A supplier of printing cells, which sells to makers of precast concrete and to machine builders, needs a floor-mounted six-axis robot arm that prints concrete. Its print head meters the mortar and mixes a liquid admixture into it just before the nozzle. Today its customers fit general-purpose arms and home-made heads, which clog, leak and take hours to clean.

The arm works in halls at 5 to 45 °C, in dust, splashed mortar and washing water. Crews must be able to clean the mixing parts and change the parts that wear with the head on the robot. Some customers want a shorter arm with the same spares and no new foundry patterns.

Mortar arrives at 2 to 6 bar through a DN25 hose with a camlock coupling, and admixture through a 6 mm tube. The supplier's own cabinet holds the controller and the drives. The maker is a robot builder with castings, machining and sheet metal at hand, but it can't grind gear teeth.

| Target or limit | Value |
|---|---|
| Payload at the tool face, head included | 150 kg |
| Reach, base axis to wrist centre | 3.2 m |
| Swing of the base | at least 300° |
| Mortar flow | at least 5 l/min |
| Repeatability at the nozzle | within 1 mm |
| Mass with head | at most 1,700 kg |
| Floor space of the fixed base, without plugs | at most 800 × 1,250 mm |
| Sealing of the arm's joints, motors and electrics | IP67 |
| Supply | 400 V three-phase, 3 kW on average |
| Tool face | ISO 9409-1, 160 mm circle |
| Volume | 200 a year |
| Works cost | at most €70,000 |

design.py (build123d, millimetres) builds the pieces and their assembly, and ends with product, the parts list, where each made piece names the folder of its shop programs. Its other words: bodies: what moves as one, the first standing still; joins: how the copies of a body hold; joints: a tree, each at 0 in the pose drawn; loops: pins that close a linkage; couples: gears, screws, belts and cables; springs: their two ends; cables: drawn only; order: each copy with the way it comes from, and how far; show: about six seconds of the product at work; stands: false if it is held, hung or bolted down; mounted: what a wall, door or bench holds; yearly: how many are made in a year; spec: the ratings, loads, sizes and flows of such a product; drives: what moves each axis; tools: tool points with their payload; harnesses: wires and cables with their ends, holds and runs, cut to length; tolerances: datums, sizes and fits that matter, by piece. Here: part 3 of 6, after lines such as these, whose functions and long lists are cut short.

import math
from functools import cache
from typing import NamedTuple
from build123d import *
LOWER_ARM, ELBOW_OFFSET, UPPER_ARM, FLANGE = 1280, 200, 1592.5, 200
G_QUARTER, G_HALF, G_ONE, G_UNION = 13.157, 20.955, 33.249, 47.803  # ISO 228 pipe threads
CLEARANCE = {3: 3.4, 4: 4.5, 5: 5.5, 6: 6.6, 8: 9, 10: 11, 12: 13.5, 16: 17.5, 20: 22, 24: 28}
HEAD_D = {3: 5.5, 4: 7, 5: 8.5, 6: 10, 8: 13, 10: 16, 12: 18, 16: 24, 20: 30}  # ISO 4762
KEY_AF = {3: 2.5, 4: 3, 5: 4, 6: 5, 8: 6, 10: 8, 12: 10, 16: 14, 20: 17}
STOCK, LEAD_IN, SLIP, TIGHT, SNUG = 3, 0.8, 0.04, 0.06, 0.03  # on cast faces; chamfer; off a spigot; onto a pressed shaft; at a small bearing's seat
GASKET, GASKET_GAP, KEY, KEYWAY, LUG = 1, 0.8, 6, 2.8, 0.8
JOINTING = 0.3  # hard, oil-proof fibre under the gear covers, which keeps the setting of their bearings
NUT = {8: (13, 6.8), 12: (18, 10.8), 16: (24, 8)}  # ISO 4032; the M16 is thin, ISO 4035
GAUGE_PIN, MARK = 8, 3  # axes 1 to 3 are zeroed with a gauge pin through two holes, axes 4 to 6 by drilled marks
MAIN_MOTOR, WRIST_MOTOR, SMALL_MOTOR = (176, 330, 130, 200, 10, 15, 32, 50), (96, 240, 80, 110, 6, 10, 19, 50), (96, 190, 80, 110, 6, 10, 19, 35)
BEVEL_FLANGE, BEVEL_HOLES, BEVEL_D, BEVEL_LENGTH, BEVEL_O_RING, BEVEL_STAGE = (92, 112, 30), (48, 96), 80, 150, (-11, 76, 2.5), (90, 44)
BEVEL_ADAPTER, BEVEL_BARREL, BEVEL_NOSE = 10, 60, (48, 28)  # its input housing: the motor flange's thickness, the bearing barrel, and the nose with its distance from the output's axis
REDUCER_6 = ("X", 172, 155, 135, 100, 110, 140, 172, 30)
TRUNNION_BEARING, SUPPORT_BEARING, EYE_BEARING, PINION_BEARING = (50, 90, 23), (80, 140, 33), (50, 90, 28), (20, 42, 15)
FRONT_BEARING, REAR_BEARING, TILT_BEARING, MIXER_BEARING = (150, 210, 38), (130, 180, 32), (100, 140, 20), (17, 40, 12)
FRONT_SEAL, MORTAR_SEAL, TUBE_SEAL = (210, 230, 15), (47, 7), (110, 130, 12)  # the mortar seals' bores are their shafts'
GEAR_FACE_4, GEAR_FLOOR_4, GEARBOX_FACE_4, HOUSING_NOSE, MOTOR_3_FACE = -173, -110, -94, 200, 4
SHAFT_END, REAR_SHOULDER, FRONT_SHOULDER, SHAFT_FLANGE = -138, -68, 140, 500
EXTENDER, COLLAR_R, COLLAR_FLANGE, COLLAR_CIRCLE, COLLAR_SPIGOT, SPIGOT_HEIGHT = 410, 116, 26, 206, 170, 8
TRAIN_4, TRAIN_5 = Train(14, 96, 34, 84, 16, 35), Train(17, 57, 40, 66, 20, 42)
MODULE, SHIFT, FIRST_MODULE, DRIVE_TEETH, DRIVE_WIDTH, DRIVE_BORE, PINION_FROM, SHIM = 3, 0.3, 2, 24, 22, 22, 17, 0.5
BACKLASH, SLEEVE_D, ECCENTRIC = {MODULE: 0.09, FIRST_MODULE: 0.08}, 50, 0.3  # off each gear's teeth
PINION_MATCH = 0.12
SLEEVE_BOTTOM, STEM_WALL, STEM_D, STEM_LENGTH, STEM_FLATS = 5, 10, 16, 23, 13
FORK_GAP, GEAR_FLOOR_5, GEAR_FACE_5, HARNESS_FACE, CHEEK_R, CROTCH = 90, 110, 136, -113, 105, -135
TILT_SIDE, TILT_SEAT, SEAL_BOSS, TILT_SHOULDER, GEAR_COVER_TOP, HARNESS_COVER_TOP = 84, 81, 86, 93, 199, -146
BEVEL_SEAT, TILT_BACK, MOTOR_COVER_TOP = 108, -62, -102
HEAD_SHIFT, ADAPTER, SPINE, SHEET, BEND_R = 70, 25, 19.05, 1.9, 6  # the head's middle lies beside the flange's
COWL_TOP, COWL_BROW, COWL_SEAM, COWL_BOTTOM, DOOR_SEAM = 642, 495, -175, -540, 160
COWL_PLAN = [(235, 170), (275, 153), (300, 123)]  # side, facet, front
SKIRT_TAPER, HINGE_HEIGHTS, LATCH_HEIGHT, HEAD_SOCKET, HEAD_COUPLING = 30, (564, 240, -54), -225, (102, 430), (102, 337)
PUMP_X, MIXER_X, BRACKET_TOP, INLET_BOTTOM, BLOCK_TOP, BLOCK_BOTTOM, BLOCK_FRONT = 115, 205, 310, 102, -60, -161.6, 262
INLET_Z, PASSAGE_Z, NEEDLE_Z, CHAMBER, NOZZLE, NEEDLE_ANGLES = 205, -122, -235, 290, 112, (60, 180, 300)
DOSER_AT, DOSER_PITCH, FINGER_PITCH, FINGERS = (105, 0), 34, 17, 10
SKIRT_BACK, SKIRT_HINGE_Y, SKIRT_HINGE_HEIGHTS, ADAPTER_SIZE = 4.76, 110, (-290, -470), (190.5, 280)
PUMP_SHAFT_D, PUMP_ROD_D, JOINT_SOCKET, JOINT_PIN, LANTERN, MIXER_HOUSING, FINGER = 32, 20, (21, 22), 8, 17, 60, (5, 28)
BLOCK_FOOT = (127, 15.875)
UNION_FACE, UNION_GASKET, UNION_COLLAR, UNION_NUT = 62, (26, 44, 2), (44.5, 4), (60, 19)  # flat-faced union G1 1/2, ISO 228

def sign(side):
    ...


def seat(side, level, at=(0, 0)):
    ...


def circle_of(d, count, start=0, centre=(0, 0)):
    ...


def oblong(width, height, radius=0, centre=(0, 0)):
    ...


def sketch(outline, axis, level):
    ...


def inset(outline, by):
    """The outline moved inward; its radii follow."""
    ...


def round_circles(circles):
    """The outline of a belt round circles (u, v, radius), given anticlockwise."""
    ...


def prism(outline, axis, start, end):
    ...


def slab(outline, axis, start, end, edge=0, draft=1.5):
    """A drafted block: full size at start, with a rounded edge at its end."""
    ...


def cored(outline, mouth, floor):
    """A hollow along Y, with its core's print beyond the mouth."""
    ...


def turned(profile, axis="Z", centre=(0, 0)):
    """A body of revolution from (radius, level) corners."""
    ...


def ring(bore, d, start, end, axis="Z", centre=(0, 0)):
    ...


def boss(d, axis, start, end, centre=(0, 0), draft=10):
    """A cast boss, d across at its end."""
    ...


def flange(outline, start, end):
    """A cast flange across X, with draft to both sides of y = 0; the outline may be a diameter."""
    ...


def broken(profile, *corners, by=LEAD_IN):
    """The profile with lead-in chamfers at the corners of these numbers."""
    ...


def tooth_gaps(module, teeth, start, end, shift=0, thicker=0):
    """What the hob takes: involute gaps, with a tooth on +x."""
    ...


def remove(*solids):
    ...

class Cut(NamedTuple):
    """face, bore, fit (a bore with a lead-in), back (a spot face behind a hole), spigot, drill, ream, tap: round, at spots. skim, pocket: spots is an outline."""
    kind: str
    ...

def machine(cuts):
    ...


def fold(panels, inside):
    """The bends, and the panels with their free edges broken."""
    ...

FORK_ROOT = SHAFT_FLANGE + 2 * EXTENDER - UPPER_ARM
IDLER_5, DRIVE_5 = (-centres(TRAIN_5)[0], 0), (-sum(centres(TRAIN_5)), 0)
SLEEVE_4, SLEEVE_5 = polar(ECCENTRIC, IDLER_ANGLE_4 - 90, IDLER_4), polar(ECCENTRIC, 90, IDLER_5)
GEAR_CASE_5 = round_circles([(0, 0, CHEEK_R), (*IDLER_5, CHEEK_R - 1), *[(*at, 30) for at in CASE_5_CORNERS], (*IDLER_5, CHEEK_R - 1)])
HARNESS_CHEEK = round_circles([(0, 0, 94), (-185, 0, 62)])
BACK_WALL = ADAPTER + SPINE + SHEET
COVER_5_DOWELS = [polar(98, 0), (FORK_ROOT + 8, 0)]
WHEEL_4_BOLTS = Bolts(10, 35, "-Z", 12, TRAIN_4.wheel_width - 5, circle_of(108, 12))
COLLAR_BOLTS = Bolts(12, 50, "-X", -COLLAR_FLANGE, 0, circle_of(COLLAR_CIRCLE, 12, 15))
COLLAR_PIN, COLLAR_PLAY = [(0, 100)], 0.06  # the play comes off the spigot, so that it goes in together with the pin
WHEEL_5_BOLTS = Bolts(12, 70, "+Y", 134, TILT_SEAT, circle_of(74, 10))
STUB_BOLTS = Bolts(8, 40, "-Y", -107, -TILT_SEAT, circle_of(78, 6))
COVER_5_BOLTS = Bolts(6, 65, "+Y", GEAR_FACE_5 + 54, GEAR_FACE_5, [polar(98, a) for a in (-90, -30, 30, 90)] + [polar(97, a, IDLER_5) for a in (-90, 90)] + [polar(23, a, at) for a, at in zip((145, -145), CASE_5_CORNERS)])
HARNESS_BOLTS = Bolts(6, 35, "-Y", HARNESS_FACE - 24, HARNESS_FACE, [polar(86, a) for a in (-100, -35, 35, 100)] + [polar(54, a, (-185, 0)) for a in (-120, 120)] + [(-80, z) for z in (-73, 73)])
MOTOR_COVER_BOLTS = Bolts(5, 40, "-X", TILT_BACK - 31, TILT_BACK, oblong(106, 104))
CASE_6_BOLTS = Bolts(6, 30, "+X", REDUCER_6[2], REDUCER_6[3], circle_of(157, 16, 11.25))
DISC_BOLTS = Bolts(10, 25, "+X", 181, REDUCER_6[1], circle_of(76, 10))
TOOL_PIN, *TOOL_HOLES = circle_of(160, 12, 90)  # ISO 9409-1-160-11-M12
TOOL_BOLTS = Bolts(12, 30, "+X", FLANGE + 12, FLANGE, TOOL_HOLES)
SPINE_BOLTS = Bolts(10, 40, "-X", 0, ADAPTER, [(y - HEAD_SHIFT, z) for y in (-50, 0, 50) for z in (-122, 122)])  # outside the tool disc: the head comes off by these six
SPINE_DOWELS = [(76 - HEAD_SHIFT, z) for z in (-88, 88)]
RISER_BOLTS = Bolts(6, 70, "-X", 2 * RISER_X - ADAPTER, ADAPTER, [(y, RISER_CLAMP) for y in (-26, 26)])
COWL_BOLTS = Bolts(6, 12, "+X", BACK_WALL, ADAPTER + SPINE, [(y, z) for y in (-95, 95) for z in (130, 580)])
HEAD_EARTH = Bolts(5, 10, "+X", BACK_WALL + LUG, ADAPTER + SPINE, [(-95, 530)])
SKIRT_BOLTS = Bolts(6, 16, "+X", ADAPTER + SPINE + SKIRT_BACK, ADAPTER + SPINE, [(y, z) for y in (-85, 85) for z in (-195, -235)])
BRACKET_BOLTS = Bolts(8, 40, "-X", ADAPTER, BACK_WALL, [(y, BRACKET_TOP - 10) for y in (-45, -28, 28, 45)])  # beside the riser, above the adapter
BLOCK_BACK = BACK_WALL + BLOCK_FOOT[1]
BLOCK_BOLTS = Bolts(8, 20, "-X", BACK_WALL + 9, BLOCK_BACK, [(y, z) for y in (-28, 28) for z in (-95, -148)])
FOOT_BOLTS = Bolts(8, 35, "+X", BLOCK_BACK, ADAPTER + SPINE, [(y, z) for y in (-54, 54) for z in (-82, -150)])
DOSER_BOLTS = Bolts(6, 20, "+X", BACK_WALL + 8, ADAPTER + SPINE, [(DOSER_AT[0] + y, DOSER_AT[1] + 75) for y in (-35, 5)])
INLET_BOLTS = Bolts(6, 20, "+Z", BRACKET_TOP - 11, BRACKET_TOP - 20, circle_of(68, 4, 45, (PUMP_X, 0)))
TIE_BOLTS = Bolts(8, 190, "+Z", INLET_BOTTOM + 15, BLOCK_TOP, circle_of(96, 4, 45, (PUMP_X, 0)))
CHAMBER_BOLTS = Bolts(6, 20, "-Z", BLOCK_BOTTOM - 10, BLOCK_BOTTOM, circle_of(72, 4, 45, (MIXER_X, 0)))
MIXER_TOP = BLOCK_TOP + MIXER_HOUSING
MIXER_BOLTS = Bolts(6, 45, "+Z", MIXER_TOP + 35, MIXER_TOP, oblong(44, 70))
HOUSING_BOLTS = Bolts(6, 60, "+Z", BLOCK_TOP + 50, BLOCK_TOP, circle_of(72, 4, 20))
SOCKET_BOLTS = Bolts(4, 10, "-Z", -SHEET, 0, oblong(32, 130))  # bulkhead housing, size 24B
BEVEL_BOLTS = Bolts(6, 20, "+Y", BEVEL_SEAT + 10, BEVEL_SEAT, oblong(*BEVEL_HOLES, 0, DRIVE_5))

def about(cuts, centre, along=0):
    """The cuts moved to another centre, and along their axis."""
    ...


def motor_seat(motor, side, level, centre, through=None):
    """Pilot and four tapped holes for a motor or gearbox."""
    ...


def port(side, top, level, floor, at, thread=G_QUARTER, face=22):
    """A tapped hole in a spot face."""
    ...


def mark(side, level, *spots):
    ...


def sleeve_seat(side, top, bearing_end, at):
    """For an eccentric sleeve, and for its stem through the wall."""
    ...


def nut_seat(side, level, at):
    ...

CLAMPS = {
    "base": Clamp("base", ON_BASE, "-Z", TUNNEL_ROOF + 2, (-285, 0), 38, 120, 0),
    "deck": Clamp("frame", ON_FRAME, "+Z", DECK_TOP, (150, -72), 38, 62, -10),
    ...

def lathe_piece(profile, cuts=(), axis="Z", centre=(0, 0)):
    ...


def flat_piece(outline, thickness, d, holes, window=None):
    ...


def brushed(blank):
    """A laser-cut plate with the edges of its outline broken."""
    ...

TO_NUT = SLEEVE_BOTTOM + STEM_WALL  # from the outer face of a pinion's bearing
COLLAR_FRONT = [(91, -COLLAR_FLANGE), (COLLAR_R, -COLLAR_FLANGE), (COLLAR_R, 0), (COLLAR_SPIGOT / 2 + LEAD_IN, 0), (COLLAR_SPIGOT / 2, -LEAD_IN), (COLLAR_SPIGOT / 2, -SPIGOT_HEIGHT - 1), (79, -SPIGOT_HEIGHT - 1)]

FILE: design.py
SHAFT_SEATS = [(40, SHAFT_END), (64, SHAFT_END), (65 + SNUG / 2, SHAFT_END + 1), (65 + SNUG / 2, REAR_SHOULDER + 4), (65.5, 100), (74, FRONT_SHOULDER - 3), (75 + TIGHT / 2, FRONT_SHOULDER), (75 + TIGHT / 2, 178), (86, 178), (86, 181), (103.5, 181), (FRONT_SEAL[0] / 2, 184), (FRONT_SEAL[0] / 2, 212)]
SHAFT_NECK, SHAFT_BORE = [(94, 250, 120), (86, 420, 200), (91, 466)], [(72, 420, 200), (80, 250, 60), (84, 200, 12), (64, 180, 20), (62, 140, 30), (52, 100, 50), (52, -70, 20), (40, -100, 10)]
TUBULAR_SHAFT = SHAFT_SEATS + SHAFT_NECK + [(r, x + SHAFT_FLANGE) for r, x in COLLAR_FRONT] + SHAFT_BORE
EXTENDER_BACK = [(77, -SPIGOT_HEIGHT), (84, -SPIGOT_HEIGHT), ((COLLAR_SPIGOT - COLLAR_PLAY) / 2, 1 - SPIGOT_HEIGHT), ((COLLAR_SPIGOT - COLLAR_PLAY) / 2, 0), (COLLAR_R, 0), (COLLAR_R, 42)]
EXTENDER_NECK, EXTENDER_BORE = [(96, 58, 20), (93, 250, 300), (91, 376)], [(79, 370, 50), (83, 70, 30), (77, 40, 20)]
EXTENDER_PROFILE = EXTENDER_BACK + EXTENDER_NECK + [(r, x + EXTENDER) for r, x in COLLAR_FRONT] + EXTENDER_BORE
COLLAR_HOLES = [Cut("drill", "+X", 0, -COLLAR_FLANGE - 1, CLEARANCE[12], COLLAR_BOLTS.spots), Cut("ream", "+X", 0, -10, 10, COLLAR_PIN)]
COLLAR_THREADS = [*COLLAR_BOLTS.tapped(), Cut("ream", "-X", 0, 11, 10 + SNUG, COLLAR_PIN)]  # the pin only clocks the joint, and the screws' friction carries the torque
SHAFT_CUTS = [*about(COLLAR_HOLES, (0, 0), SHAFT_FLANGE), Cut("tap", "-X", SHAFT_END, SHAFT_END + 21, 10, WHEEL_4_BOLTS.spots), mark("+Z", FRONT_SEAL[0] / 2, (HOUSING_NOSE + 7, 0))]
EXTENDER_CUTS = [*about(COLLAR_HOLES, (0, 0), EXTENDER), *COLLAR_THREADS, Cut("tap", "-Y", -95, -78, 8, [CLAMPS["tube"].at])]


def make_tubular_shaft():
    return lathe_piece(TUBULAR_SHAFT, SHAFT_CUTS, "X")


def make_arm_extender():
    return lathe_piece(EXTENDER_PROFILE, EXTENDER_CUTS, "X")


# ---- Gears
def tip_r(module, teeth, shift=0):
    return module * (teeth / 2 + 1 + shift)


def keyway(bore, width, depth, start, end):
    return prism([(0, -width / 2), (bore / 2 + depth, -width / 2), (bore / 2 + depth, width / 2), (0, width / 2)], "Z", start, end)


TIP_4, TIP_5, TIP_DRIVE = tip_r(MODULE, TRAIN_4.wheel_teeth, -SHIFT), tip_r(MODULE, TRAIN_5.wheel_teeth, -SHIFT), tip_r(FIRST_MODULE, DRIVE_TEETH)
WHEEL_4 = broken([(40, 0), (TIP_4, 0), (TIP_4, TRAIN_4.wheel_width), (65 + SLIP, TRAIN_4.wheel_width), (65 + SLIP, WHEEL_4_BOLTS.face), (40, WHEEL_4_BOLTS.face)], 0, 3)
WHEEL_4_CUTS = [*WHEEL_4_BOLTS.holes(0), Cut("drill", "-Z", 0, TRAIN_4.wheel_width + 0.5, 25, circle_of(206, 12))]
WHEEL_5_FROM, TILT_JOURNAL = 114 - TILT_SEAT, TILT_BEARING[0] + 0.02
WHEEL_5_TO = WHEEL_5_FROM + TRAIN_5.wheel_width
WHEEL_5 = broken([(0, 0), (TILT_JOURNAL / 2, 0), (TILT_JOURNAL / 2, WHEEL_5_FROM - 1), (56, WHEEL_5_FROM - 1), (56, WHEEL_5_FROM), (TIP_5, WHEEL_5_FROM), (TIP_5, WHEEL_5_TO), (0, WHEEL_5_TO)], 1)
WHEEL_5_CUTS = WHEEL_5_BOLTS._replace(side="+Z", head=WHEEL_5_BOLTS.head - TILT_SEAT, face=0).holes(WHEEL_5_TO)
PINION_JOURNAL, DRIVE_SEAT = PINION_BEARING[0] + 0.02, DRIVE_BORE - 0.04
DRIVE_PINION = broken([(DRIVE_SEAT / 2, 0), (TIP_DRIVE, 0), (TIP_DRIVE, DRIVE_WIDTH), (DRIVE_SEAT / 2, DRIVE_WIDTH)], 0, 3, by=0.5)
SLEEVE_LENGTH = PINION_BEARING[2] + SLEEVE_BOTTOM
STEM_END, STEM_THREAD, STEM_O_RING = SLEEVE_LENGTH + STEM_LENGTH, STEM_LENGTH - STEM_WALL + 1, (SLEEVE_LENGTH + 4, STEM_D - 3, 2)
SLEEVE = broken([(0, PINION_BEARING[2] + 1), (18, PINION_BEARING[2] + 1), (18, 0), (SLEEVE_D / 2 - 0.005, 0), (SLEEVE_D / 2 - 0.005, SLEEVE_LENGTH), (STEM_D / 2, SLEEVE_LENGTH), (STEM_D / 2, STEM_END), (0, STEM_END)], 3, 4, 6)
SLEEVE_CUTS = [Cut("fit", "-Z", 0, PINION_BEARING[2], PINION_BEARING[1] - 0.01, [(ECCENTRIC, 0)]), Cut("drill", "+Z", STEM_END, STEM_END - 1, 1.5, [(-4, 0)]),  # the mark is on the thick side
               *[Cut("pocket", "+Z", STEM_END, STEM_END - 4.5, spots=oblong(36, 14, 5.5, (0, hand * (STEM_FLATS / 2 + 7)))) for hand in (1, -1)]]


def pinion_profile(train):
    journal, tip, hub, end = PINION_JOURNAL / 2, tip_r(MODULE, train.pinion_teeth, SHIFT), (train.idler_bore + TIGHT) / 2, train.length
    return broken([(0, 0), (journal, 0), (journal, 15), (13, 15), (13, PINION_FROM), (tip, PINION_FROM), (tip, train.pinion_to), (hub, train.pinion_to),
                   (hub, end - PINION_FROM), (13, end - PINION_FROM), (13, end - 15), (journal, end - 15), (journal, end), (0, end)], 1, 8, 12, by=0.5)


def key_seat(train):
    return train.idler_bore / 2 - 3.5, (0, train.length - PINION_FROM - 7)


def pinion_cuts(train):
    floor, at = key_seat(train)
    return [Cut("pocket", "+X", train.idler_bore / 2 + 1, floor, spots=oblong(KEY, 14, KEY / 2, at))]


def idler_profile(train):
    bore, tip = train.idler_bore / 2, tip_r(FIRST_MODULE, train.idler_teeth)
    return broken([(bore, 0), (tip, 0), (tip, train.idler_width), (bore, train.idler_width)], 0, 3, by=0.5)


def gear(profile, cuts, teeth, keyed=None):
    """Teeth: module, count, from, to, shift and added thickness. Keyed: the bore that has a keyway."""
    with BuildPart() as piece:
        add(turned(profile))
        machine(cuts)
        if keyed:
            remove(keyway(keyed, KEY, KEYWAY, *teeth[2:4]))
        remove(*tooth_gaps(*teeth))
    return piece.part


def pinion_teeth(train):
    return MODULE, train.pinion_teeth, PINION_FROM, train.pinion_to, SHIFT


def idler_teeth(train):
    return FIRST_MODULE, train.idler_teeth, 0, train.idler_width


WHEEL_4_TEETH, WHEEL_5_TEETH = (MODULE, TRAIN_4.wheel_teeth, 0, TRAIN_4.wheel_width, -SHIFT), (MODULE, TRAIN_5.wheel_teeth, WHEEL_5_FROM, WHEEL_5_TO, -SHIFT)


def make_axis_4_wheel():
    return gear(WHEEL_4, WHEEL_4_CUTS, WHEEL_4_TEETH)


def make_axis_5_wheel():
    return gear(WHEEL_5, WHEEL_5_CUTS, WHEEL_5_TEETH)


def make_pinion_shaft():
    return gear(pinion_profile(TRAIN_4), pinion_cuts(TRAIN_4), pinion_teeth(TRAIN_4))


def make_axis_5_pinion_shaft():
    return gear(pinion_profile(TRAIN_5), pinion_cuts(TRAIN_5), pinion_teeth(TRAIN_5))


def make_intermediate_gear():
    return gear(idler_profile(TRAIN_4), [], idler_teeth(TRAIN_4), TRAIN_4.idler_bore)


def make_axis_5_intermediate_gear():
    return gear(idler_profile(TRAIN_5), [], idler_teeth(TRAIN_5), TRAIN_5.idler_bore)


def make_drive_pinion():
    return gear(DRIVE_PINION, [], (FIRST_MODULE, DRIVE_TEETH, 0, DRIVE_WIDTH), DRIVE_BORE)


def make_axis_5_drive_pinion():
    return gear(DRIVE_PINION, [], (FIRST_MODULE, DRIVE_TEETH, 0, DRIVE_WIDTH, 0, PINION_MATCH), DRIVE_BORE)


def make_eccentric_sleeve():
    with BuildPart() as piece:
        add(turned(SLEEVE))
        remove(o_ring_groove(STEM_O_RING, STEM_D))
        machine(SLEEVE_CUTS)
    return piece.part


SPACER_LENGTH = REAR_SHOULDER - REAR_BEARING[2] - SHAFT_END - 5  # faced to suit, to preload the two bearings
SPACER = broken([(65.1, 0), (72, 0), (72, SPACER_LENGTH), (65.1, SPACER_LENGTH)], 0, 3)
SEALING_TUBE = broken([(34, 0), (40 + TIGHT / 2, 0), (40 + TIGHT / 2, 60), (38, 60), (34, 54)], 0, 1, 2)


def make_preload_spacer():
    return lathe_piece(SPACER)


def make_sealing_tube():
    return lathe_piece(SEALING_TUBE)


# ---- Wrist
MOTOR_5_FACE, WIRE_HOLE, WIRE_HOLE_D = FORK_ROOT - SPIGOT_HEIGHT, (-66, 0), 26
FORK_NUT = GEAR_FLOOR_5 - PINION_BEARING[2] - TO_NUT
FORK_MARK = Cut("drill", "+X", 100, 95, MARK, [(-96, 0)])
FORK_CUTS = [
    Cut("face", "-X", MOTOR_5_FACE - 7, MOTOR_5_FACE, 240), Cut("spigot", "-X", MOTOR_5_FACE, FORK_ROOT, 240, inner=COLLAR_SPIGOT - COLLAR_PLAY), *about(COLLAR_THREADS, (0, 0), FORK_ROOT),
    *motor_seat(WRIST_MOTOR, "-X", MOTOR_5_FACE, (0, 0)), Cut("bore", "-X", MOTOR_5_FACE + 4, -255, BEVEL_BARREL + 1), Cut("drill", "-X", MOTOR_5_FACE, -255, WIRE_HOLE_D, [WIRE_HOLE]),
    Cut("skim", "+Y", GEAR_FACE_5 + 5, GEAR_FACE_5, spots=inset(GEAR_CASE_5, -3)), *COVER_5_BOLTS.tapped(), Cut("ream", "+Y", GEAR_FACE_5, GEAR_FACE_5 - 10, 6, COVER_5_DOWELS),
    Cut("fit", "+Y", GEAR_FLOOR_5, TILT_SHOULDER, TILT_BEARING[1] - TIGHT), Cut("fit", "+Y", TILT_SHOULDER, SEAL_BOSS - 1, 120),
    *sleeve_seat("+Y", GEAR_FLOOR_5, GEAR_FLOOR_5 - 15, SLEEVE_5), Cut("back", "+Y", FORK_NUT, FORK_NUT - 3, 25, [SLEEVE_5], STEM_D),
    Cut("pocket", "+Y", GEAR_FLOOR_5 + 1, BEVEL_SEAT, spots=oblong(BEVEL_FLANGE[0] + 1, BEVEL_FLANGE[1] + 1, BEVEL_FLANGE[2] + 0.5, DRIVE_5)),
    Cut("fit", "+Y", BEVEL_SEAT, 84, BEVEL_D, [DRIVE_5]), *BEVEL_BOLTS.tapped(),
    Cut("skim", "-Y", HARNESS_FACE - 5, HARNESS_FACE, spots=oblong(400, 200, 0, (-95, 0))), *HARNESS_BOLTS.tapped(),
    Cut("fit", "-Y", HARNESS_FACE, -TILT_SHOULDER, TILT_BEARING[1] - TIGHT), Cut("fit", "-Y", -TILT_SHOULDER, 1 - SEAL_BOSS, 120)]

@cache
def fork_skin():
    with BuildPart() as skin:
        add(turned([(0, MOTOR_5_FACE - 8), (COLLAR_R, MOTOR_5_FACE - 8), (COLLAR_R, -228, 30), (104, -170, 30), (50, -135), (0, -135)], "X"))
        add(flange(2 * COLLAR_R + 10, MOTOR_5_FACE - STOCK, 0), mode=Mode.INTERSECT)
        add(slab(inset(GEAR_CASE_5, -2.4), "Y", 0, GEAR_FACE_5 + STOCK, draft=1))
        add(Solid.make_loft([sketch(round_circles([(0, 0, r), (-185, 0, back)]), "Y", y) for y, r, back in ((0, 106, 90), (-60, 103, 84), (-100, 98, 70), (HARNESS_FACE - STOCK, 94, 62))], ruled=True))
    return skin.part


@cache
def fork_cores():
    gap = [(CROTCH, 0, 50), (2 * CROTCH, -160, 20), (160, -160, 30), (160, 160, 30), (2 * CROTCH, 160, 20)]
    with BuildPart() as between:
        add([slab(gap, "Y", 0, hand * FORK_GAP, 16, 1) for hand in (1, -1)])
        remove(*[boss(136, "Y", hand * (FORK_GAP + 2), hand * SEAL_BOSS) for hand in (1, -1)])
        remove(slab(round_circles([(*IDLER_5, 33), (CROTCH - 30, 0, 33)]), "Y", FORK_GAP + 2, FORK_NUT + 1, draft=5), turned([(0, FORK_NUT + 2), (12.2, FORK_NUT + 2), (12, FORK_NUT - 2), (0, FORK_NUT - 2)], "Y", SLEEVE_5))
    with BuildPart() as root:
        add(prism([(-257, -62, 20), (-198, -62, 20), (-146, 0, 42), (-198, 62, 20), (-257, 62, 20)], "Y", -80, 86))
        add(slab(oblong(62, 62, 30, (-196, 0)), "Y", -70, -160))
    return between.part, root.part


def gear_room_5():
    return slab(inset(GEAR_CASE_5, 13), "Y", GEAR_FACE_5 + STOCK + 1, GEAR_FLOOR_5, draft=2)


def make_wrist_fork():
    with BuildPart() as fork:
        add(fork_skin())
        remove(gear_room_5(), *fork_cores())
        machine([*FORK_CUTS, FORK_MARK])
    return fork.part


COVER_5_FACE, COVER_5_SEAT, OIL_5 = GEAR_FACE_5 + JOINTING, GEAR_FLOOR_5 - 15 + TRAIN_5.length, [(55, -35), (-170, 42)]  # drain, and filler
COVER_5_NUT = COVER_5_SEAT + SHIM + TO_NUT
COVER_5_CUTS = [
    Cut("skim", "-Y", COVER_5_FACE - 5, COVER_5_FACE, spots=inset(GEAR_CASE_5, -5)), *sleeve_seat("-Y", COVER_5_SEAT - 14, COVER_5_SEAT + SHIM, SLEEVE_5),
    Cut("ream", "-Y", COVER_5_FACE, COVER_5_FACE + 7, 6 + SNUG, COVER_5_DOWELS), nut_seat("+Y", COVER_5_NUT, SLEEVE_5),
    *COVER_5_BOLTS.holes(GEAR_COVER_TOP + 1), *[cut for at in OIL_5 for cut in port("+Y", GEAR_COVER_TOP + 1, GEAR_COVER_TOP - 4, COVER_5_SEAT - 17, at)]]
HARNESS_COVER_FACE = HARNESS_FACE - GASKET_GAP
HARNESS_COVER_CUTS = [Cut("skim", "+Y", HARNESS_COVER_FACE + 5, HARNESS_COVER_FACE, spots=inset(HARNESS_CHEEK, -3)), *HARNESS_BOLTS.holes(HARNESS_COVER_TOP - 1)]


def cover_5_core():
    return cored(inset(GEAR_CASE_5, 13), COVER_5_FACE - STOCK, GEAR_COVER_TOP - 9).cut(*[boss(d, "Y", GEAR_COVER_TOP - 5, COVER_5_SEAT - 14, at) for d, at in zip((66, 30, 30), (IDLER_5, *OIL_5))])


def harness_cover_core():
    return cored(inset(HARNESS_CHEEK, 15), HARNESS_COVER_FACE + STOCK, HARNESS_COVER_TOP + 6)


@cache
def cover_5_casting():
    with BuildPart() as casting:
        add(slab(inset(GEAR_CASE_5, -1), "Y", COVER_5_FACE - STOCK, GEAR_COVER_TOP, 16))
        add(boss(60, "Y", GEAR_COVER_TOP - 1, COVER_5_NUT + 2, IDLER_5, 20))
        remove(cover_5_core())
    return casting.part


def make_wrist_gear_cover():
    with BuildPart() as cover:
        add(cover_5_casting())
        machine(COVER_5_CUTS)
    return cover.part


@cache
def harness_cover_casting():
    with BuildPart() as casting:
        add(slab(HARNESS_CHEEK, "Y", HARNESS_COVER_FACE + STOCK, HARNESS_COVER_TOP, 16))
        remove(harness_cover_core())
    return casting.part


def make_wrist_harness_cover():
    with BuildPart() as cover:
        add(harness_cover_casting())
        machine(HARNESS_COVER_CUTS)
    return cover.part


def make_wrist_gear_gasket():
    return flat_piece(GEAR_CASE_5, JOINTING, 7, COVER_5_BOLTS.spots + COVER_5_DOWELS, inset(GEAR_CASE_5, 13))


def make_wrist_harness_gasket():
    return flat_piece(HARNESS_CHEEK, GASKET, 7, HARNESS_BOLTS.spots, inset(HARNESS_CHEEK, 15))


TILT_CUTS = [
    Cut("face", "+X", REDUCER_6[3] + 7, REDUCER_6[3], 185, inner=120), Cut("fit", "+X", REDUCER_6[3], REDUCER_6[4] - 1, REDUCER_6[6], inner=120), *CASE_6_BOLTS.tapped(),
    *[cut for side in ("+Y", "-Y") for cut in (Cut("bore", side, sign(side) * (TILT_SIDE + 5), sign(side) * TILT_SIDE, 130), Cut("fit", side, sign(side) * TILT_SIDE, sign(side) * TILT_SEAT, TILT_JOURNAL + SLIP))],
    *WHEEL_5_BOLTS.tapped(), *STUB_BOLTS.tapped(), Cut("drill", "-Y", -TILT_SEAT, -49, 50), mark("-Y", -87, (108, 0), (128, 0)),
    Cut("skim", "-X", TILT_BACK - 6, TILT_BACK, spots=oblong(150, 140)), *MOTOR_COVER_BOLTS.tapped()]


@cache
def tilt_skin():
    with BuildPart() as skin:
        add(turned([(0, 40), (62, 42), (87, 88, 20), (87, REDUCER_6[3] + STOCK), (0, REDUCER_6[3] + 11)], "X"))
        for hand in (1, -1):
            add(slab([(TILT_BACK - 4, -64, 3), (95, -64, 5), (95, 64, 5), (TILT_BACK - 4, 64, 3)], "Y", 0, hand * 65, 2))
            add(boss(112, "Y", hand * 30, hand * (TILT_SIDE + STOCK), draft=3))
    return skin.part


@cache
def tilt_core():
    with BuildPart() as core:
        add(prism(oblong(102, 102, 14), "X", -130, 95))
        add(turned([(0, -125), (80, -120), (80, 100), (0, 100)], "X"), mode=Mode.INTERSECT)
        add(turned([(0, 80), (66, 80, 4), (66, 190), (0, 192)], "X"))
    return core.part


def make_tilt_housing():
    with BuildPart() as housing:
        add(tilt_skin())
        remove(tilt_core())
        machine(TILT_CUTS)
    return housing.part


MOTOR_COVER, MOTOR_ROOM, MOTOR_COVER_FACE = oblong(126, 124, 10), oblong(104, 104, 32), TILT_BACK - GASKET_GAP
MOTOR_COVER_CUTS = [Cut("skim", "+X", MOTOR_COVER_FACE + 5, MOTOR_COVER_FACE, spots=inset(MOTOR_COVER, -5)), *MOTOR_COVER_BOLTS.holes(MOTOR_COVER_TOP - 1)]


def motor_cover_core():
    return slab(MOTOR_ROOM, "X", MOTOR_COVER_FACE + STOCK, MOTOR_COVER_TOP + 6, 4, 2).fuse(slab(MOTOR_ROOM, "X", MOTOR_COVER_FACE + STOCK, MOTOR_COVER_FACE + 30, draft=2))


@cache
def motor_cover_casting():
    with BuildPart() as casting:
        add(slab(MOTOR_COVER, "X", MOTOR_COVER_FACE + STOCK, MOTOR_COVER_TOP, 8))
        remove(motor_cover_core())
    return casting.part


def make_motor_6_cover():
    with BuildPart() as cover:
        add(motor_cover_casting())
        machine(MOTOR_COVER_CUTS)
    return cover.part


def make_motor_6_gasket():
    return flat_piece(MOTOR_COVER, GASKET, CLEARANCE[5], MOTOR_COVER_BOLTS.spots, MOTOR_ROOM)


STUB_LENGTH = TILT_SHOULDER + TILT_BEARING[2] - TILT_SEAT  # faced to suit, to preload the two bearings
STUB = broken([(25, 0), (TILT_JOURNAL / 2, 0), (TILT_JOURNAL / 2, STUB_LENGTH), (56, STUB_LENGTH), (56, STUB_LENGTH + 4), (29, STUB_LENGTH + 4), (25, STUB_LENGTH - 2)], 0, 1, 4)
STUB_CUTS = STUB_BOLTS._replace(side="+Z", head=-STUB_BOLTS.head - TILT_SEAT, face=0).holes(STUB_LENGTH + 4)
TOOL_DISC = broken([(0, REDUCER_6[1]), (55, REDUCER_6[1]), (55, 168), (64, 168), (68, 180), (100, 180), (100, FLANGE), (50, FLANGE), (50, FLANGE - 8), (0, FLANGE - 8)], 2, 5, 6, 7)
TOOL_DISC_CUTS = [*DISC_BOLTS.holes(FLANGE - 8), *TOOL_BOLTS.tapped(176), Cut("ream", "+X", FLANGE, FLANGE - 12, 12, [TOOL_PIN]), mark("-Y", -100, (186, 0))]


def make_hollow_stub():
    return lathe_piece(STUB, STUB_CUTS)


def make_tool_disc():
    return lathe_piece(TOOL_DISC, TOOL_DISC_CUTS, "X")


# ---- Printing head
ADAPTER_CUTS = [Cut("spigot", "-X", -6, 0, 345, inner=100 - SLIP), Cut("drill", "-X", -6, ADAPTER + 0.5, 50),  # ISO 9409-1-160
                *about([*SPINE_BOLTS.holes(), Cut("ream", "+X", ADAPTER, ADAPTER - 14, 10, SPINE_DOWELS)], (HEAD_SHIFT, 0)),
                *about(TOOL_BOLTS.holes(FLANGE + ADAPTER), (0, 0), -FLANGE), Cut("ream", "+X", ADAPTER, -0.5, 12.02, [TOOL_PIN])]
SPINE_SIZE, SPINE_FRONT, INLET_HOLE = (279.4, -252, 608), ADAPTER + SPINE, (0, INLET_Z)
RISER_HOLE_D, INLET_FACE = UNION_NUT[0] + 6, 34
SPINE_OUTLINE = oblong(SPINE_SIZE[0], SPINE_SIZE[2] - SPINE_SIZE[1], 0, (0, sum(SPINE_SIZE[1:]) / 2))
SPINE_CUTS = [*SPINE_BOLTS.tapped(SPINE_FRONT + 4), *RISER_BOLTS.tapped(), Cut("ream", "-X", ADAPTER, ADAPTER + 12, 10.02, SPINE_DOWELS), *FOOT_BOLTS.tapped(ADAPTER - 4),
              *HEAD_EARTH.tapped(), Cut("tap", "+X", SPINE_FRONT, ADAPTER + 5, 8, [CLAMPS["head"].at]), Cut("tap", "+X", SPINE_FRONT, ADAPTER + 5, 6, COWL_BOLTS.spots + SKIRT_BOLTS.spots + DOSER_BOLTS.spots),
              Cut("drill", "+X", SPINE_FRONT, ADAPTER - 0.5, CLEARANCE[8], BRACKET_BOLTS.spots), Cut("bore", "+X", SPINE_FRONT, ADAPTER - 0.5, RISER_HOLE_D, [INLET_HOLE])]
BLOCK_FOOT_CUTS = [*BLOCK_BOLTS.holes(BACK_WALL), Cut("drill", "-X", BACK_WALL, BLOCK_BACK + 1, CLEARANCE[8], FOOT_BOLTS.spots)]
PUMP, MIXER = (PUMP_X, 0), (MIXER_X, 0)
BRACKET_BOTTOM = INLET_BOLTS.face
BRACKET_OUTLINE = [(BACK_WALL, -55), (170, -55), (170, 55), (BACK_WALL, 55)]
BRACKET_CUTS = [*motor_seat(SMALL_MOTOR, "+Z", BRACKET_TOP, PUMP), Cut("drill", "+Z", BRACKET_TOP - 4, BRACKET_BOTTOM - 0.5, 40, [PUMP]), *INLET_BOLTS.holes(BRACKET_TOP - 4), *BRACKET_BOLTS.tapped()]
# Each shaft leaves the mortar through two seals with grease between them; behind the second, a hole lets out what leaks
SEAL_D, SEAL_STAGE = MORTAR_SEAL[0], MORTAR_SEAL[1] + LANTERN
PUMP_SEALS, MIXER_SEALS = BRACKET_BOTTOM - 2 * SEAL_STAGE, PASSAGE_Z + 16  # where they begin
GREASE_Z, LEAK_Z = SEAL_STAGE - LANTERN / 2, 2 * SEAL_STAGE - LANTERN / 2
INLET = broken([(25, INLET_BOTTOM + 4), (35, INLET_BOTTOM + 4), (35, INLET_BOTTOM), (56, INLET_BOTTOM), (56, TIE_BOLTS.head), (40, TIE_BOLTS.head), (40, BRACKET_BOTTOM),
                (SEAL_D / 2, BRACKET_BOTTOM), (SEAL_D / 2, PUMP_SEALS), (21, PUMP_SEALS), (21, PUMP_SEALS - 3), (25, PUMP_SEALS - 3)], 2, 3, 4, 6, 7)
INLET_CUTS = [*about([Cut("drill", "-Z", INLET_BOTTOM, TIE_BOLTS.head + 1, CLEARANCE[8], TIE_BOLTS.spots), *INLET_BOLTS.tapped()], (-PUMP_X, 0)), *port("-X", -41, -INLET_FACE, -12, INLET_HOLE, G_ONE, 40), *port("+X", 41, 37, 18, INLET_HOLE, G_HALF, 30),
              *port("+X", 41, 39, 21, (0, PUMP_SEALS + GREASE_Z), 6, 12), Cut("drill", "-X", -40, -22, 6, [(0, PUMP_SEALS + LEAK_Z)])]
ROD_TOP, ROD_ENDS = BRACKET_TOP - 17, (134, 228)
ROD_PINS, ROTOR_TOP, PUMP_SHAFT_END, KEYED_END = [("+X", ROD_ENDS[0] + 10), ("+Y", ROD_ENDS[1] - 10)], ROD_ENDS[0] + JOINT_SOCKET[1], ROD_ENDS[1] - JOINT_SOCKET[1], ROD_TOP - DRIVE_WIDTH - 2
PUMP_SHAFT = broken([(0, ROD_ENDS[1]), (JOINT_SOCKET[0] / 2, ROD_ENDS[1]), (JOINT_SOCKET[0] / 2, PUMP_SHAFT_END), (PUMP_SHAFT_D / 2, PUMP_SHAFT_END), (PUMP_SHAFT_D / 2, ROD_TOP),
                     (DRIVE_BORE / 2 + SLIP, ROD_TOP), (DRIVE_BORE / 2 + SLIP, KEYED_END), (0, KEYED_END)], 3, 4, 5)
SET_SCREW = Cut("tap", "-X", -PUMP_SHAFT_D / 2, -9, 5, [(0, PUMP_SEALS + LEAK_Z)])  # reached through the leak hole
PUMP_SHAFT_CUTS = [Cut("pocket", "+X", 17, 9, spots=oblong(KEY, 28, KEY / 2, (0, ROD_TOP - 7))), Cut("ream", "+Y", 16.5, -17, JOINT_PIN, [(0, ROD_PINS[1][1])]), SET_SCREW]
# The hardened rod rocks on a solid pin in each socket, so that the rotor can orbit; its crowned ends take the thrust. A sleeve full of grease covers both joints and keeps the pins in.
COUPLING_ROD = [(0, ROD_ENDS[0]), (3, ROD_ENDS[0]), (PUMP_ROD_D / 2, ROD_ENDS[0] + 1), (PUMP_ROD_D / 2, ROD_ENDS[1] - 1), (3, ROD_ENDS[1]), (0, ROD_ENDS[1])]
COUPLING_ROD_CUTS = [Cut("drill", side, PUMP_ROD_D / 2, -PUMP_ROD_D / 2 - 0.5, JOINT_PIN + 0.6, [(0, z)]) for side, z in ROD_PINS]
SEAL_RETAINER, LANTERN_GROOVE = broken([(19, 0), (SEAL_D / 2 - 0.1, 0), (SEAL_D / 2 - 0.1, LANTERN), (19, LANTERN)], 1, 2), (44, 4.5, 12.5)
SEAL_RETAINER_CUTS = [Cut("drill", side, 24, -24, 6, [(0, LANTERN / 2)]) for side in ("+X", "+Y")]
HOUSING_FOOT, MIXER_BEARINGS = MIXER_SEALS + SEAL_STAGE + MORTAR_SEAL[1], (BLOCK_TOP, MIXER_TOP - MIXER_BEARING[2])
MIXER_SEAT = (MIXER_BEARING[1] - 0.02) / 2
BEARING_HOUSING = broken([(MIXER_SEAT, HOUSING_FOOT), ((SEAL_D - SLIP) / 2, HOUSING_FOOT), ((SEAL_D - SLIP) / 2, BLOCK_TOP), (48, BLOCK_TOP), (48, MIXER_TOP), (MIXER_SEAT, MIXER_TOP), (MIXER_SEAT, MIXER_BEARINGS[1]),
                          (17, MIXER_BEARINGS[1]), (17, BLOCK_TOP + MIXER_BEARING[2]), (MIXER_SEAT, BLOCK_TOP + MIXER_BEARING[2])], 0, 1, 3, 4, 5)
MIXER_LEAK = (0, MIXER_SEALS + LEAK_Z - 1)
BEARING_HOUSING_CUTS = [*MIXER_BOLTS.tapped(), *HOUSING_BOLTS.holes(MIXER_TOP), Cut("drill", "+X", 24, 19, 6, [MIXER_LEAK])]
BLOCK_WIDTH, SENSOR_2_AT, SENSOR_2_SEAT = 88.9, (160, PASSAGE_Z), 23  # the sensor's diaphragm lies in the wall of the passage
BLOCK_CUTS = [
    Cut("fit", "+Z", BLOCK_TOP, BLOCK_TOP - 4, 70, [PUMP]), Cut("drill", "+Z", BLOCK_TOP - 4, PASSAGE_Z - 14, 38, [PUMP]), *TIE_BOLTS.tapped(),
    Cut("fit", "+Z", BLOCK_TOP, MIXER_SEALS, SEAL_D, [MIXER]), *about(HOUSING_BOLTS.tapped(), MIXER),
    Cut("drill", "+X", BLOCK_FRONT, MIXER_X + 22, 5, [(0, MIXER_SEALS + GREASE_Z)]), Cut("tap", "+X", BLOCK_FRONT, BLOCK_FRONT - 8, 6, [(0, MIXER_SEALS + GREASE_Z)]), Cut("drill", "+X", BLOCK_FRONT, MIXER_X + 22, 6, [MIXER_LEAK]),
    Cut("fit", "-Z", BLOCK_BOTTOM, BLOCK_BOTTOM + 4, 48, [MIXER]), Cut("drill", "-Z", BLOCK_BOTTOM + 4, MIXER_SEALS + 1, 34, [MIXER]), *CHAMBER_BOLTS.tapped(),
    Cut("tap", "+X", BLOCK_FRONT, BLOCK_FRONT - 21, G_ONE, [(0, PASSAGE_Z)]), Cut("drill", "+X", BLOCK_FRONT - 21, PUMP_X, 25, [(0, PASSAGE_Z)]),
    *port("+Y", BLOCK_WIDTH / 2, SENSOR_2_SEAT, 3, SENSOR_2_AT, G_HALF, 36), *BLOCK_BOLTS.tapped()]
NOZZLE_RELIEF, NOZZLE_SEAT, NOZZLE_GASKET = (37, 4), 24, (28, 33.8, 2)  # the nozzle's thread runs out in the relief, and its nose presses a gasket that keeps mortar out of the thread
NOZZLE_THREAD = Cut("tap", "-Z", NOZZLE_RELIEF[1] - CHAMBER, 19 - CHAMBER, 36)
THROAT = (NOZZLE_SEAT - CHAMBER, NOZZLE_SEAT + 4 - CHAMBER)
CHAMBER_PROFILE = broken([(NOZZLE_RELIEF[0] / 2, -CHAMBER), (30, -CHAMBER), (30, -10), (43, -10), (43, 0), (24 - SLIP / 2, 0), (24 - SLIP / 2, 4 - GASKET_GAP), (17, 4 - GASKET_GAP),
                          (17, THROAT[1]), (14, THROAT[1]), (14, THROAT[0]), (17, THROAT[0]), (17, NOZZLE_THREAD.floor), (18, NOZZLE_THREAD.floor), (18, NOZZLE_THREAD.top), (NOZZLE_RELIEF[0] / 2, NOZZLE_THREAD.top)], 1, 3, 4, 6)
CHAMBER_CUTS = about([Cut("drill", "+Z", 0, -11, CLEARANCE[6], CHAMBER_BOLTS.spots)], (-MIXER_X, 0))
NEEDLE_SLANT, NEEDLE_SEAT = 45, 12
NEEDLE_PORTS = [Rot(0, 0, angle) * Pos(17, 0, NEEDLE_Z - BLOCK_BOTTOM) * Rot(0, NEEDLE_SLANT, 0) for angle in NEEDLE_ANGLES]
NEEDLE_CUTS = port("+Z", 26, NEEDLE_SEAT, -6, (0, 0), 6, 12)
NOZZLE_NOSE = NOZZLE_SEAT - 0.8 * NOZZLE_GASKET[2]
NOZZLE_PROFILE = [(10, -NOZZLE), (12, -NOZZLE), (24, -40), (30, -30), (30, -1), (29, 0), (18, 0), (18, 16), (16.5, 17.5), (16.5, NOZZLE_NOSE), (14, NOZZLE_NOSE), (14, 14), (10, -34)]  # M36 x 2
NOZZLE_CUTS = [Cut("drill", side, sign(side) * 30, sign(side) * 24, 6, [(0, -15)]) for side in ("+X", "-X")]  # for a pin spanner


def make_head_adapter():
    return milled_piece(oblong(*ADAPTER_SIZE), "X", -6, ADAPTER, ADAPTER_CUTS)


def milled_piece(outline, axis, start, end, cuts):
    with BuildPart() as piece:
        add(prism(outline, axis, start, end))
        machine(cuts)
    return piece.part


def make_head_spine():
    return milled_piece(SPINE_OUTLINE, "X", ADAPTER, SPINE_FRONT, SPINE_CUTS)


def make_pump_bracket():
    return milled_piece(BRACKET_OUTLINE, "Z", BRACKET_BOTTOM, BRACKET_TOP, BRACKET_CUTS)


def block_outline(width):
    return oblong(width, BLOCK_TOP - BLOCK_BOTTOM, 0, (0, (BLOCK_TOP + BLOCK_BOTTOM) / 2))


def make_mixer_block():
    return milled_piece(block_outline(BLOCK_WIDTH), "X", BLOCK_BACK, BLOCK_FRONT, BLOCK_CUTS)


def make_block_foot():
    return milled_piece(block_outline(BLOCK_FOOT[0]), "X", BACK_WALL, BLOCK_BACK, BLOCK_FOOT_CUTS)


def make_inlet_housing():
    return lathe_piece(INLET, INLET_CUTS)


def make_pump_shaft():
    return lathe_piece(PUMP_SHAFT, PUMP_SHAFT_CUTS)


def make_seal_retainer():
    with BuildPart() as lantern:
        add(turned(SEAL_RETAINER))
        remove(ring(LANTERN_GROOVE[0], SEAL_D, *LANTERN_GROOVE[1:]))
        machine(SEAL_RETAINER_CUTS)
    return lantern.part


def make_mixer_bearing_housing():
    return lathe_piece(BEARING_HOUSING, BEARING_HOUSING_CUTS)


def make_coupling_rod():
    return lathe_piece(COUPLING_ROD, COUPLING_ROD_CUTS)


def make_mixing_chamber():
    with BuildPart() as chamber:
        add(turned(CHAMBER_PROFILE))
        machine(CHAMBER_CUTS)
        remove(*[place * solid for place in NEEDLE_PORTS for cut in NEEDLE_CUTS for solid in cut.solids()])
    return chamber.part


def make_nozzle():
    return lathe_piece(NOZZLE_PROFILE, NOZZLE_CUTS)


# The shaft stays in its bearings when the chamber is taken off for cleaning
MIXER_SHAFT_TOP, MIXER_SHAFT_END, MIXER_SHAFT_D = MIXER_TOP + 52, -415, MIXER_BEARING[0] + 0.01
MIXER_SHAFT = broken([(0, MIXER_SHAFT_END), (MIXER_SHAFT_D / 2, MIXER_SHAFT_END), (MIXER_SHAFT_D / 2, MIXER_SHAFT_TOP), (0, MIXER_SHAFT_TOP)], 2, by=1.5)
MIXER_PINS = [("+X", MIXER_SHAFT_TOP - 9)] + [(("+X", "+Y")[k % 2], MIXER_SHAFT_END + 10 + k * FINGER_PITCH) for k in range(FINGERS)]
MIXER_SHAFT_CUTS = [Cut("ream", side, 9, -9.5, FINGER[0] if k else 4, [(0, z)]) for k, (side, z) in enumerate(MIXER_PINS)]


def make_mixer_shaft():
    return lathe_piece(MIXER_SHAFT, MIXER_SHAFT_CUTS)


# ---- Cowl
COWL_HALF, COWL_FRONT, COWL_INSIDE, SEAM_GAP = COWL_PLAN[0][1], COWL_PLAN[2][0], (150, 0, 0), 0.6
BETWEEN_SIDES = COWL_HALF - SHEET - 0.4
SKIRT_TOP = COWL_SEAM - 2
SKIRT_LEAN = math.degrees(math.atan2(SKIRT_TAPER, SKIRT_TOP - COWL_BOTTOM))
HINGES = [seat("+Y", COWL_HALF, (DOOR_SEAM, z)) for z in HINGE_HEIGHTS]
SKIRT_HINGES = {hand: [seat("-X", SPINE_FRONT, (hand * SKIRT_HINGE_Y, z)) * Rot(0, 0, 90 - hand * 90) for z in SKIRT_HINGE_HEIGHTS] for hand in (-1, 1)}
ALL_HINGES, SKIRTS = HINGES + SKIRT_HINGES[-1] + SKIRT_HINGES[1], {-1: "left skirt", 1: "right skirt"}
LATCHES = [Pos(COWL_FRONT, 0, SKIRT_TOP) * Rot(0, SKIRT_LEAN, 0) * seat("+X", 0, (-14, LATCH_HEIGHT - SKIRT_TOP)), seat("-Y", -COWL_HALF, (DOOR_SEAM, 10))]
HINGE_RIVETS, LATCH_RIVETS, LEAF, KNUCKLE, LATCH_PIVOT = oblong(26, 28), oblong(76, 14), 4 - SHEET, 9, (-25, 8)
RIVETS = [place * Pos(*at[:2]) for places, spots in ((HINGES, HINGE_RIVETS), (LATCHES, LATCH_RIVETS), (ALL_HINGES[3:], HINGE_RIVETS[1:3])) for place in places for at in spots]
BACK_RIVETS = [place * Pos(*at[:2]) for place in ALL_HINGES[3:] for at in HINGE_RIVETS[::3]]
ON_HEAD_SOCKET, HOSE_PEG = seat("-Y", -COWL_HALF, HEAD_SOCKET), (100, 433)


def panel_at(place):
    """The body of the cowl's panel that lies here."""
    x, y, z = place.position
    return SKIRTS[math.copysign(1, y)] if z < COWL_SEAM else "door" if x > DOOR_SEAM else "head"


def wall(a, b, bottom, top_a, top_b):
    return [(*a, bottom), (*b, bottom), (*b, top_b), (*a, top_a)]


def lid(start, end):
    return [(x, hand * BETWEEN_SIDES, COWL_TOP) for x, hand in ((start, -1), (start, 1), (end, 1), (end, -1))]


def brow(x):
    return COWL_TOP + (COWL_BROW - COWL_TOP) * (x - COWL_PLAN[0][0]) / (COWL_FRONT - COWL_PLAN[0][0])


def case_panels():
    back = wall((SPINE_FRONT, -COWL_HALF), (SPINE_FRONT, COWL_HALF), COWL_SEAM, COWL_TOP, COWL_TOP)
    sides = [wall((SPINE_FRONT, hand * COWL_HALF), (DOOR_SEAM - SEAM_GAP, hand * COWL_HALF), COWL_SEAM, COWL_TOP, COWL_TOP) for hand in (1, -1)]
    return [(None, back), (0, lid(SPINE_FRONT, DOOR_SEAM - SEAM_GAP)), (0, sides[0]), (0, sides[1])]


def door_panels():
    plan = [*COWL_PLAN[::-1], (DOOR_SEAM + SEAM_GAP, COWL_HALF)]
    panels = [(None, wall(plan[0], (COWL_FRONT, -plan[0][1]), COWL_SEAM, COWL_BROW, COWL_BROW))]
    for hand in (1, -1):
        for k, ((x, y), (x2, y2)) in enumerate(zip(plan, plan[1:])):
            panels.append((k and len(panels) - 1, wall((x, hand * y), (x2, hand * y2), COWL_SEAM, brow(x), min(brow(x2), COWL_TOP))))
    edge = [(x, y - gap) for (x, y), gap in zip(plan, (3.6, 3.6, 2.5))]
    panels.append((0, [(x, hand * y, brow(x)) for hand in (1, -1) for x, y in edge[::hand]]))
    return panels + [(len(panels) - 1, lid(COWL_PLAN[0][0], DOOR_SEAM + SEAM_GAP))]


def skirt_panels(hand):
    top = [(SPINE_FRONT, SKIRT_HINGE_Y + SEAM_GAP), (SPINE_FRONT, COWL_HALF), *COWL_PLAN, (COWL_FRONT, SEAM_GAP)]
    bottom = [top[0], (SPINE_FRONT, COWL_HALF - SKIRT_TAPER), *inset(top, SKIRT_TAPER)[2:5], (COWL_FRONT - SKIRT_TAPER, SEAM_GAP)]
    faces = [[(p[0], hand * p[1], z) for p, z in ((top[k], SKIRT_TOP), (top[k + 1], SKIRT_TOP), (bottom[k + 1], COWL_BOTTOM), (bottom[k], COWL_BOTTOM))] for k in range(5)]
    beside, below = hand * (SPINE_SIZE[0] / 2 + 2), SPINE_SIZE[1] - 4
    faces[0] = [*faces[0][1:], *[(SPINE_FRONT, y, z) for y, z in ((faces[0][0][1], below), (beside, below), (beside, SKIRT_TOP))]]  # notched round the spine
    return [(None, faces[1]), (0, faces[0]), (0, faces[2]), (2, faces[3]), (3, faces[4])]


def opening(place, d):
    return place * Wire.make_circle(d / 2)


def rivet_holes():
    return [opening(place, 4.1) for place in RIVETS]


def case_openings():
    back = [(5.5, HEAD_EARTH.spots), (6.6, COWL_BOLTS.spots + DOSER_BOLTS.spots), (9, [*BRACKET_BOLTS.spots, *FOOT_BOLTS.spots, CLAMPS["head"].at]), (RISER_HOLE_D, [INLET_HOLE])]
    return [*rivet_holes(), *[opening(seat("-X", SPINE_FRONT, at), d) for d, spots in back for at in spots], ON_HEAD_SOCKET * sketch(oblong(36, 112, 3), "Z", 0),
            *[opening(ON_HEAD_SOCKET * Pos(*at[:2]), 4.5) for at in SOCKET_BOLTS.spots], opening(seat("-Y", -COWL_HALF, HEAD_COUPLING), 8.5), opening(seat("+Y", COWL_HALF, HOSE_PEG), 8.5)]


def sheet_piece(panels, openings):
    with BuildPart() as piece:
        fold(panels, COWL_INSIDE)
        extrude([Face(wire) for wire in openings], 2 * SHEET, both=True, mode=Mode.SUBTRACT)
    return piece.part


def make_cowl_case():
    return sheet_piece(case_panels(), case_openings())


def make_cowl_front():
    return sheet_piece(door_panels(), rivet_holes())


def skirt_back_blank():
    with BuildPart() as back:
        add(flat_piece(oblong(2 * (SKIRT_HINGE_Y - SEAM_GAP), SKIRT_TOP - COWL_BOTTOM, 3, (0, (SKIRT_TOP + COWL_BOTTOM) / 2)), SKIRT_BACK, CLEARANCE[6], SKIRT_BOLTS.spots))
        with Locations(*[tuple(place.position)[1:] for place in BACK_RIVETS]):
            Hole(4.1 / 2)
    return back.part


def make_cowl_skirt_back():
    return brushed(skirt_back_blank())


def make_cowl_skirt_left():
    return sheet_piece(skirt_panels(-1), rivet_holes())


def make_cowl_skirt_right():
    return sheet_piece(skirt_panels(1), rivet_holes())


# ---- Bought parts. Motors and gearboxes stand with their flange on z = 0 and their shaft up.
@cache
def cap_screw(size, length):
    r, head = size / 2, HEAD_D[size] / 2
    with BuildPart() as screw:
        add(turned([(0, -length), (r - 0.5, -length), (r, 0.5 - length), (r, 0), (head, 0), (head, 0.9 * size), (head - 0.1 * size, size), (0, size)]))
        remove(prism(circle_of(KEY_AF[size] / math.cos(math.pi / 6), 6), "Z", 0.45 * size, size))
    return screw.part


def hexagon(flats, start, end):
    return prism(circle_of(flats / math.cos(math.pi / 6), 6), "Z", start, end)


def unit(solids, hollows=()):
    with BuildPart() as piece:
        add(list(solids))
        if hollows:
            remove(*hollows)
    return piece.part


def nut(size):
    flats, height = NUT[size]
    return unit([hexagon(flats, 0, height)], [ring(0, size, 0, height)])


def tools_of(cuts):
    return [solid for cut in cuts for solid in cut.solids()]


def square_flange(motor, start, end):
    square, _, _, circle, screw, *_ = motor
    return prism(oblong(square, square, 25 if square == MAIN_MOTOR[0] else 8), "Z", start, end).cut(*[ring(0, CLEARANCE[screw], start, end, "Z", at) for at in circle_of(circle, 4, 45)])

def motor_sockets(motor):
    """Mouths of the power and resolver sockets, and the way out."""
    square, length = motor[:2]
    if square == MAIN_MOTOR[0]:
        return [(square / 2 + 26, y, 42 - length) for y in (-20, 24)], (1, 0, 0)
    if motor == WRIST_MOTOR:
        return [(x, 0, -length - 8) for x in (-20, 20)], (0, 0, -1)
    return [(square / 2, y, -REDUCER_6[4]) for y in (-9, 10)], (1, 0, 0)


def motor_case(motor):
    square, length, spigot, _, _, flange, shaft, _ = motor
    body = [(*p, 5) for p in circle_of(square / math.cos(math.pi / 8), 8, 22.5)]
    solids = [square_flange(motor, -flange, 0), ring(0, spigot - SLIP, 0, 3.5), prism(inset(body, 3), "Z", -0.9 * length, -flange),
              prism(body, "Z", -0.6 * length, -0.14 * length), prism(body, "Z", -0.86 * length, -0.62 * length), slab(body, "Z", -0.87 * length, -length, 6, 0.5)]  # stator, brake housing, end cover
    mouths, _ = motor_sockets(motor)
    if square == MAIN_MOTOR[0]:
        solids += [prism(oblong(86, 66, 6, (0, mouths[0][2])), "X", square / 2 - 12, square / 2 + 16)] + [ring(0, d, square / 2, x, "X", (y, z)) for d, (x, y, z) in zip((40, 23), mouths)]
    if motor == WRIST_MOTOR:
        solids += [ring(0, 20, z, 2 - length, "Z", (x, y)) for x, y, z in mouths]
    room = [(0, 4), (shaft / 2 + 0.03, 4), (shaft / 2 + 0.03, -0.12 * length), (0.29 * square, -0.12 * length), (0.29 * square, -0.62 * length), (shaft / 2 + 0.03, -0.62 * length),
            (shaft / 2 + 0.03, -0.68 * length), (0.4 * square, -0.68 * length), (0.4 * square, -0.84 * length), (0.22 * square, -0.84 * length), (0.22 * square, -0.95 * length), (0, -0.95 * length)]
    return unit(solids, [turned(room)])


def motor_rotor(motor):
    square, length, *_, shaft, out = motor
    return unit([ring(0, shaft, -0.94 * length, out), ring(0, 0.58 * square - 1.6, 0.1 - 0.62 * length, -0.12 * length - 0.1), keyway(shaft, 6, 2, out - 20, out - 2)])


def motor_brake(motor):
    return unit([ring(motor[6] + 1, 0.8 * motor[0], -0.84 * motor[1], -0.68 * motor[1])])


def motor_resolver(motor):
    return unit([ring(motor[6] + 1, 0.44 * motor[0], -0.95 * motor[1], -0.86 * motor[1])])


def input_gear(motor, d, start, end):
    """Keyed to the motor's shaft; its teeth are inside the reducer."""
    shaft, out = motor[6:]
    return unit([ring(0, d, start, end)], [ring(0, shaft, start, out), keyway(shaft, 6, 2.2, start, out)])
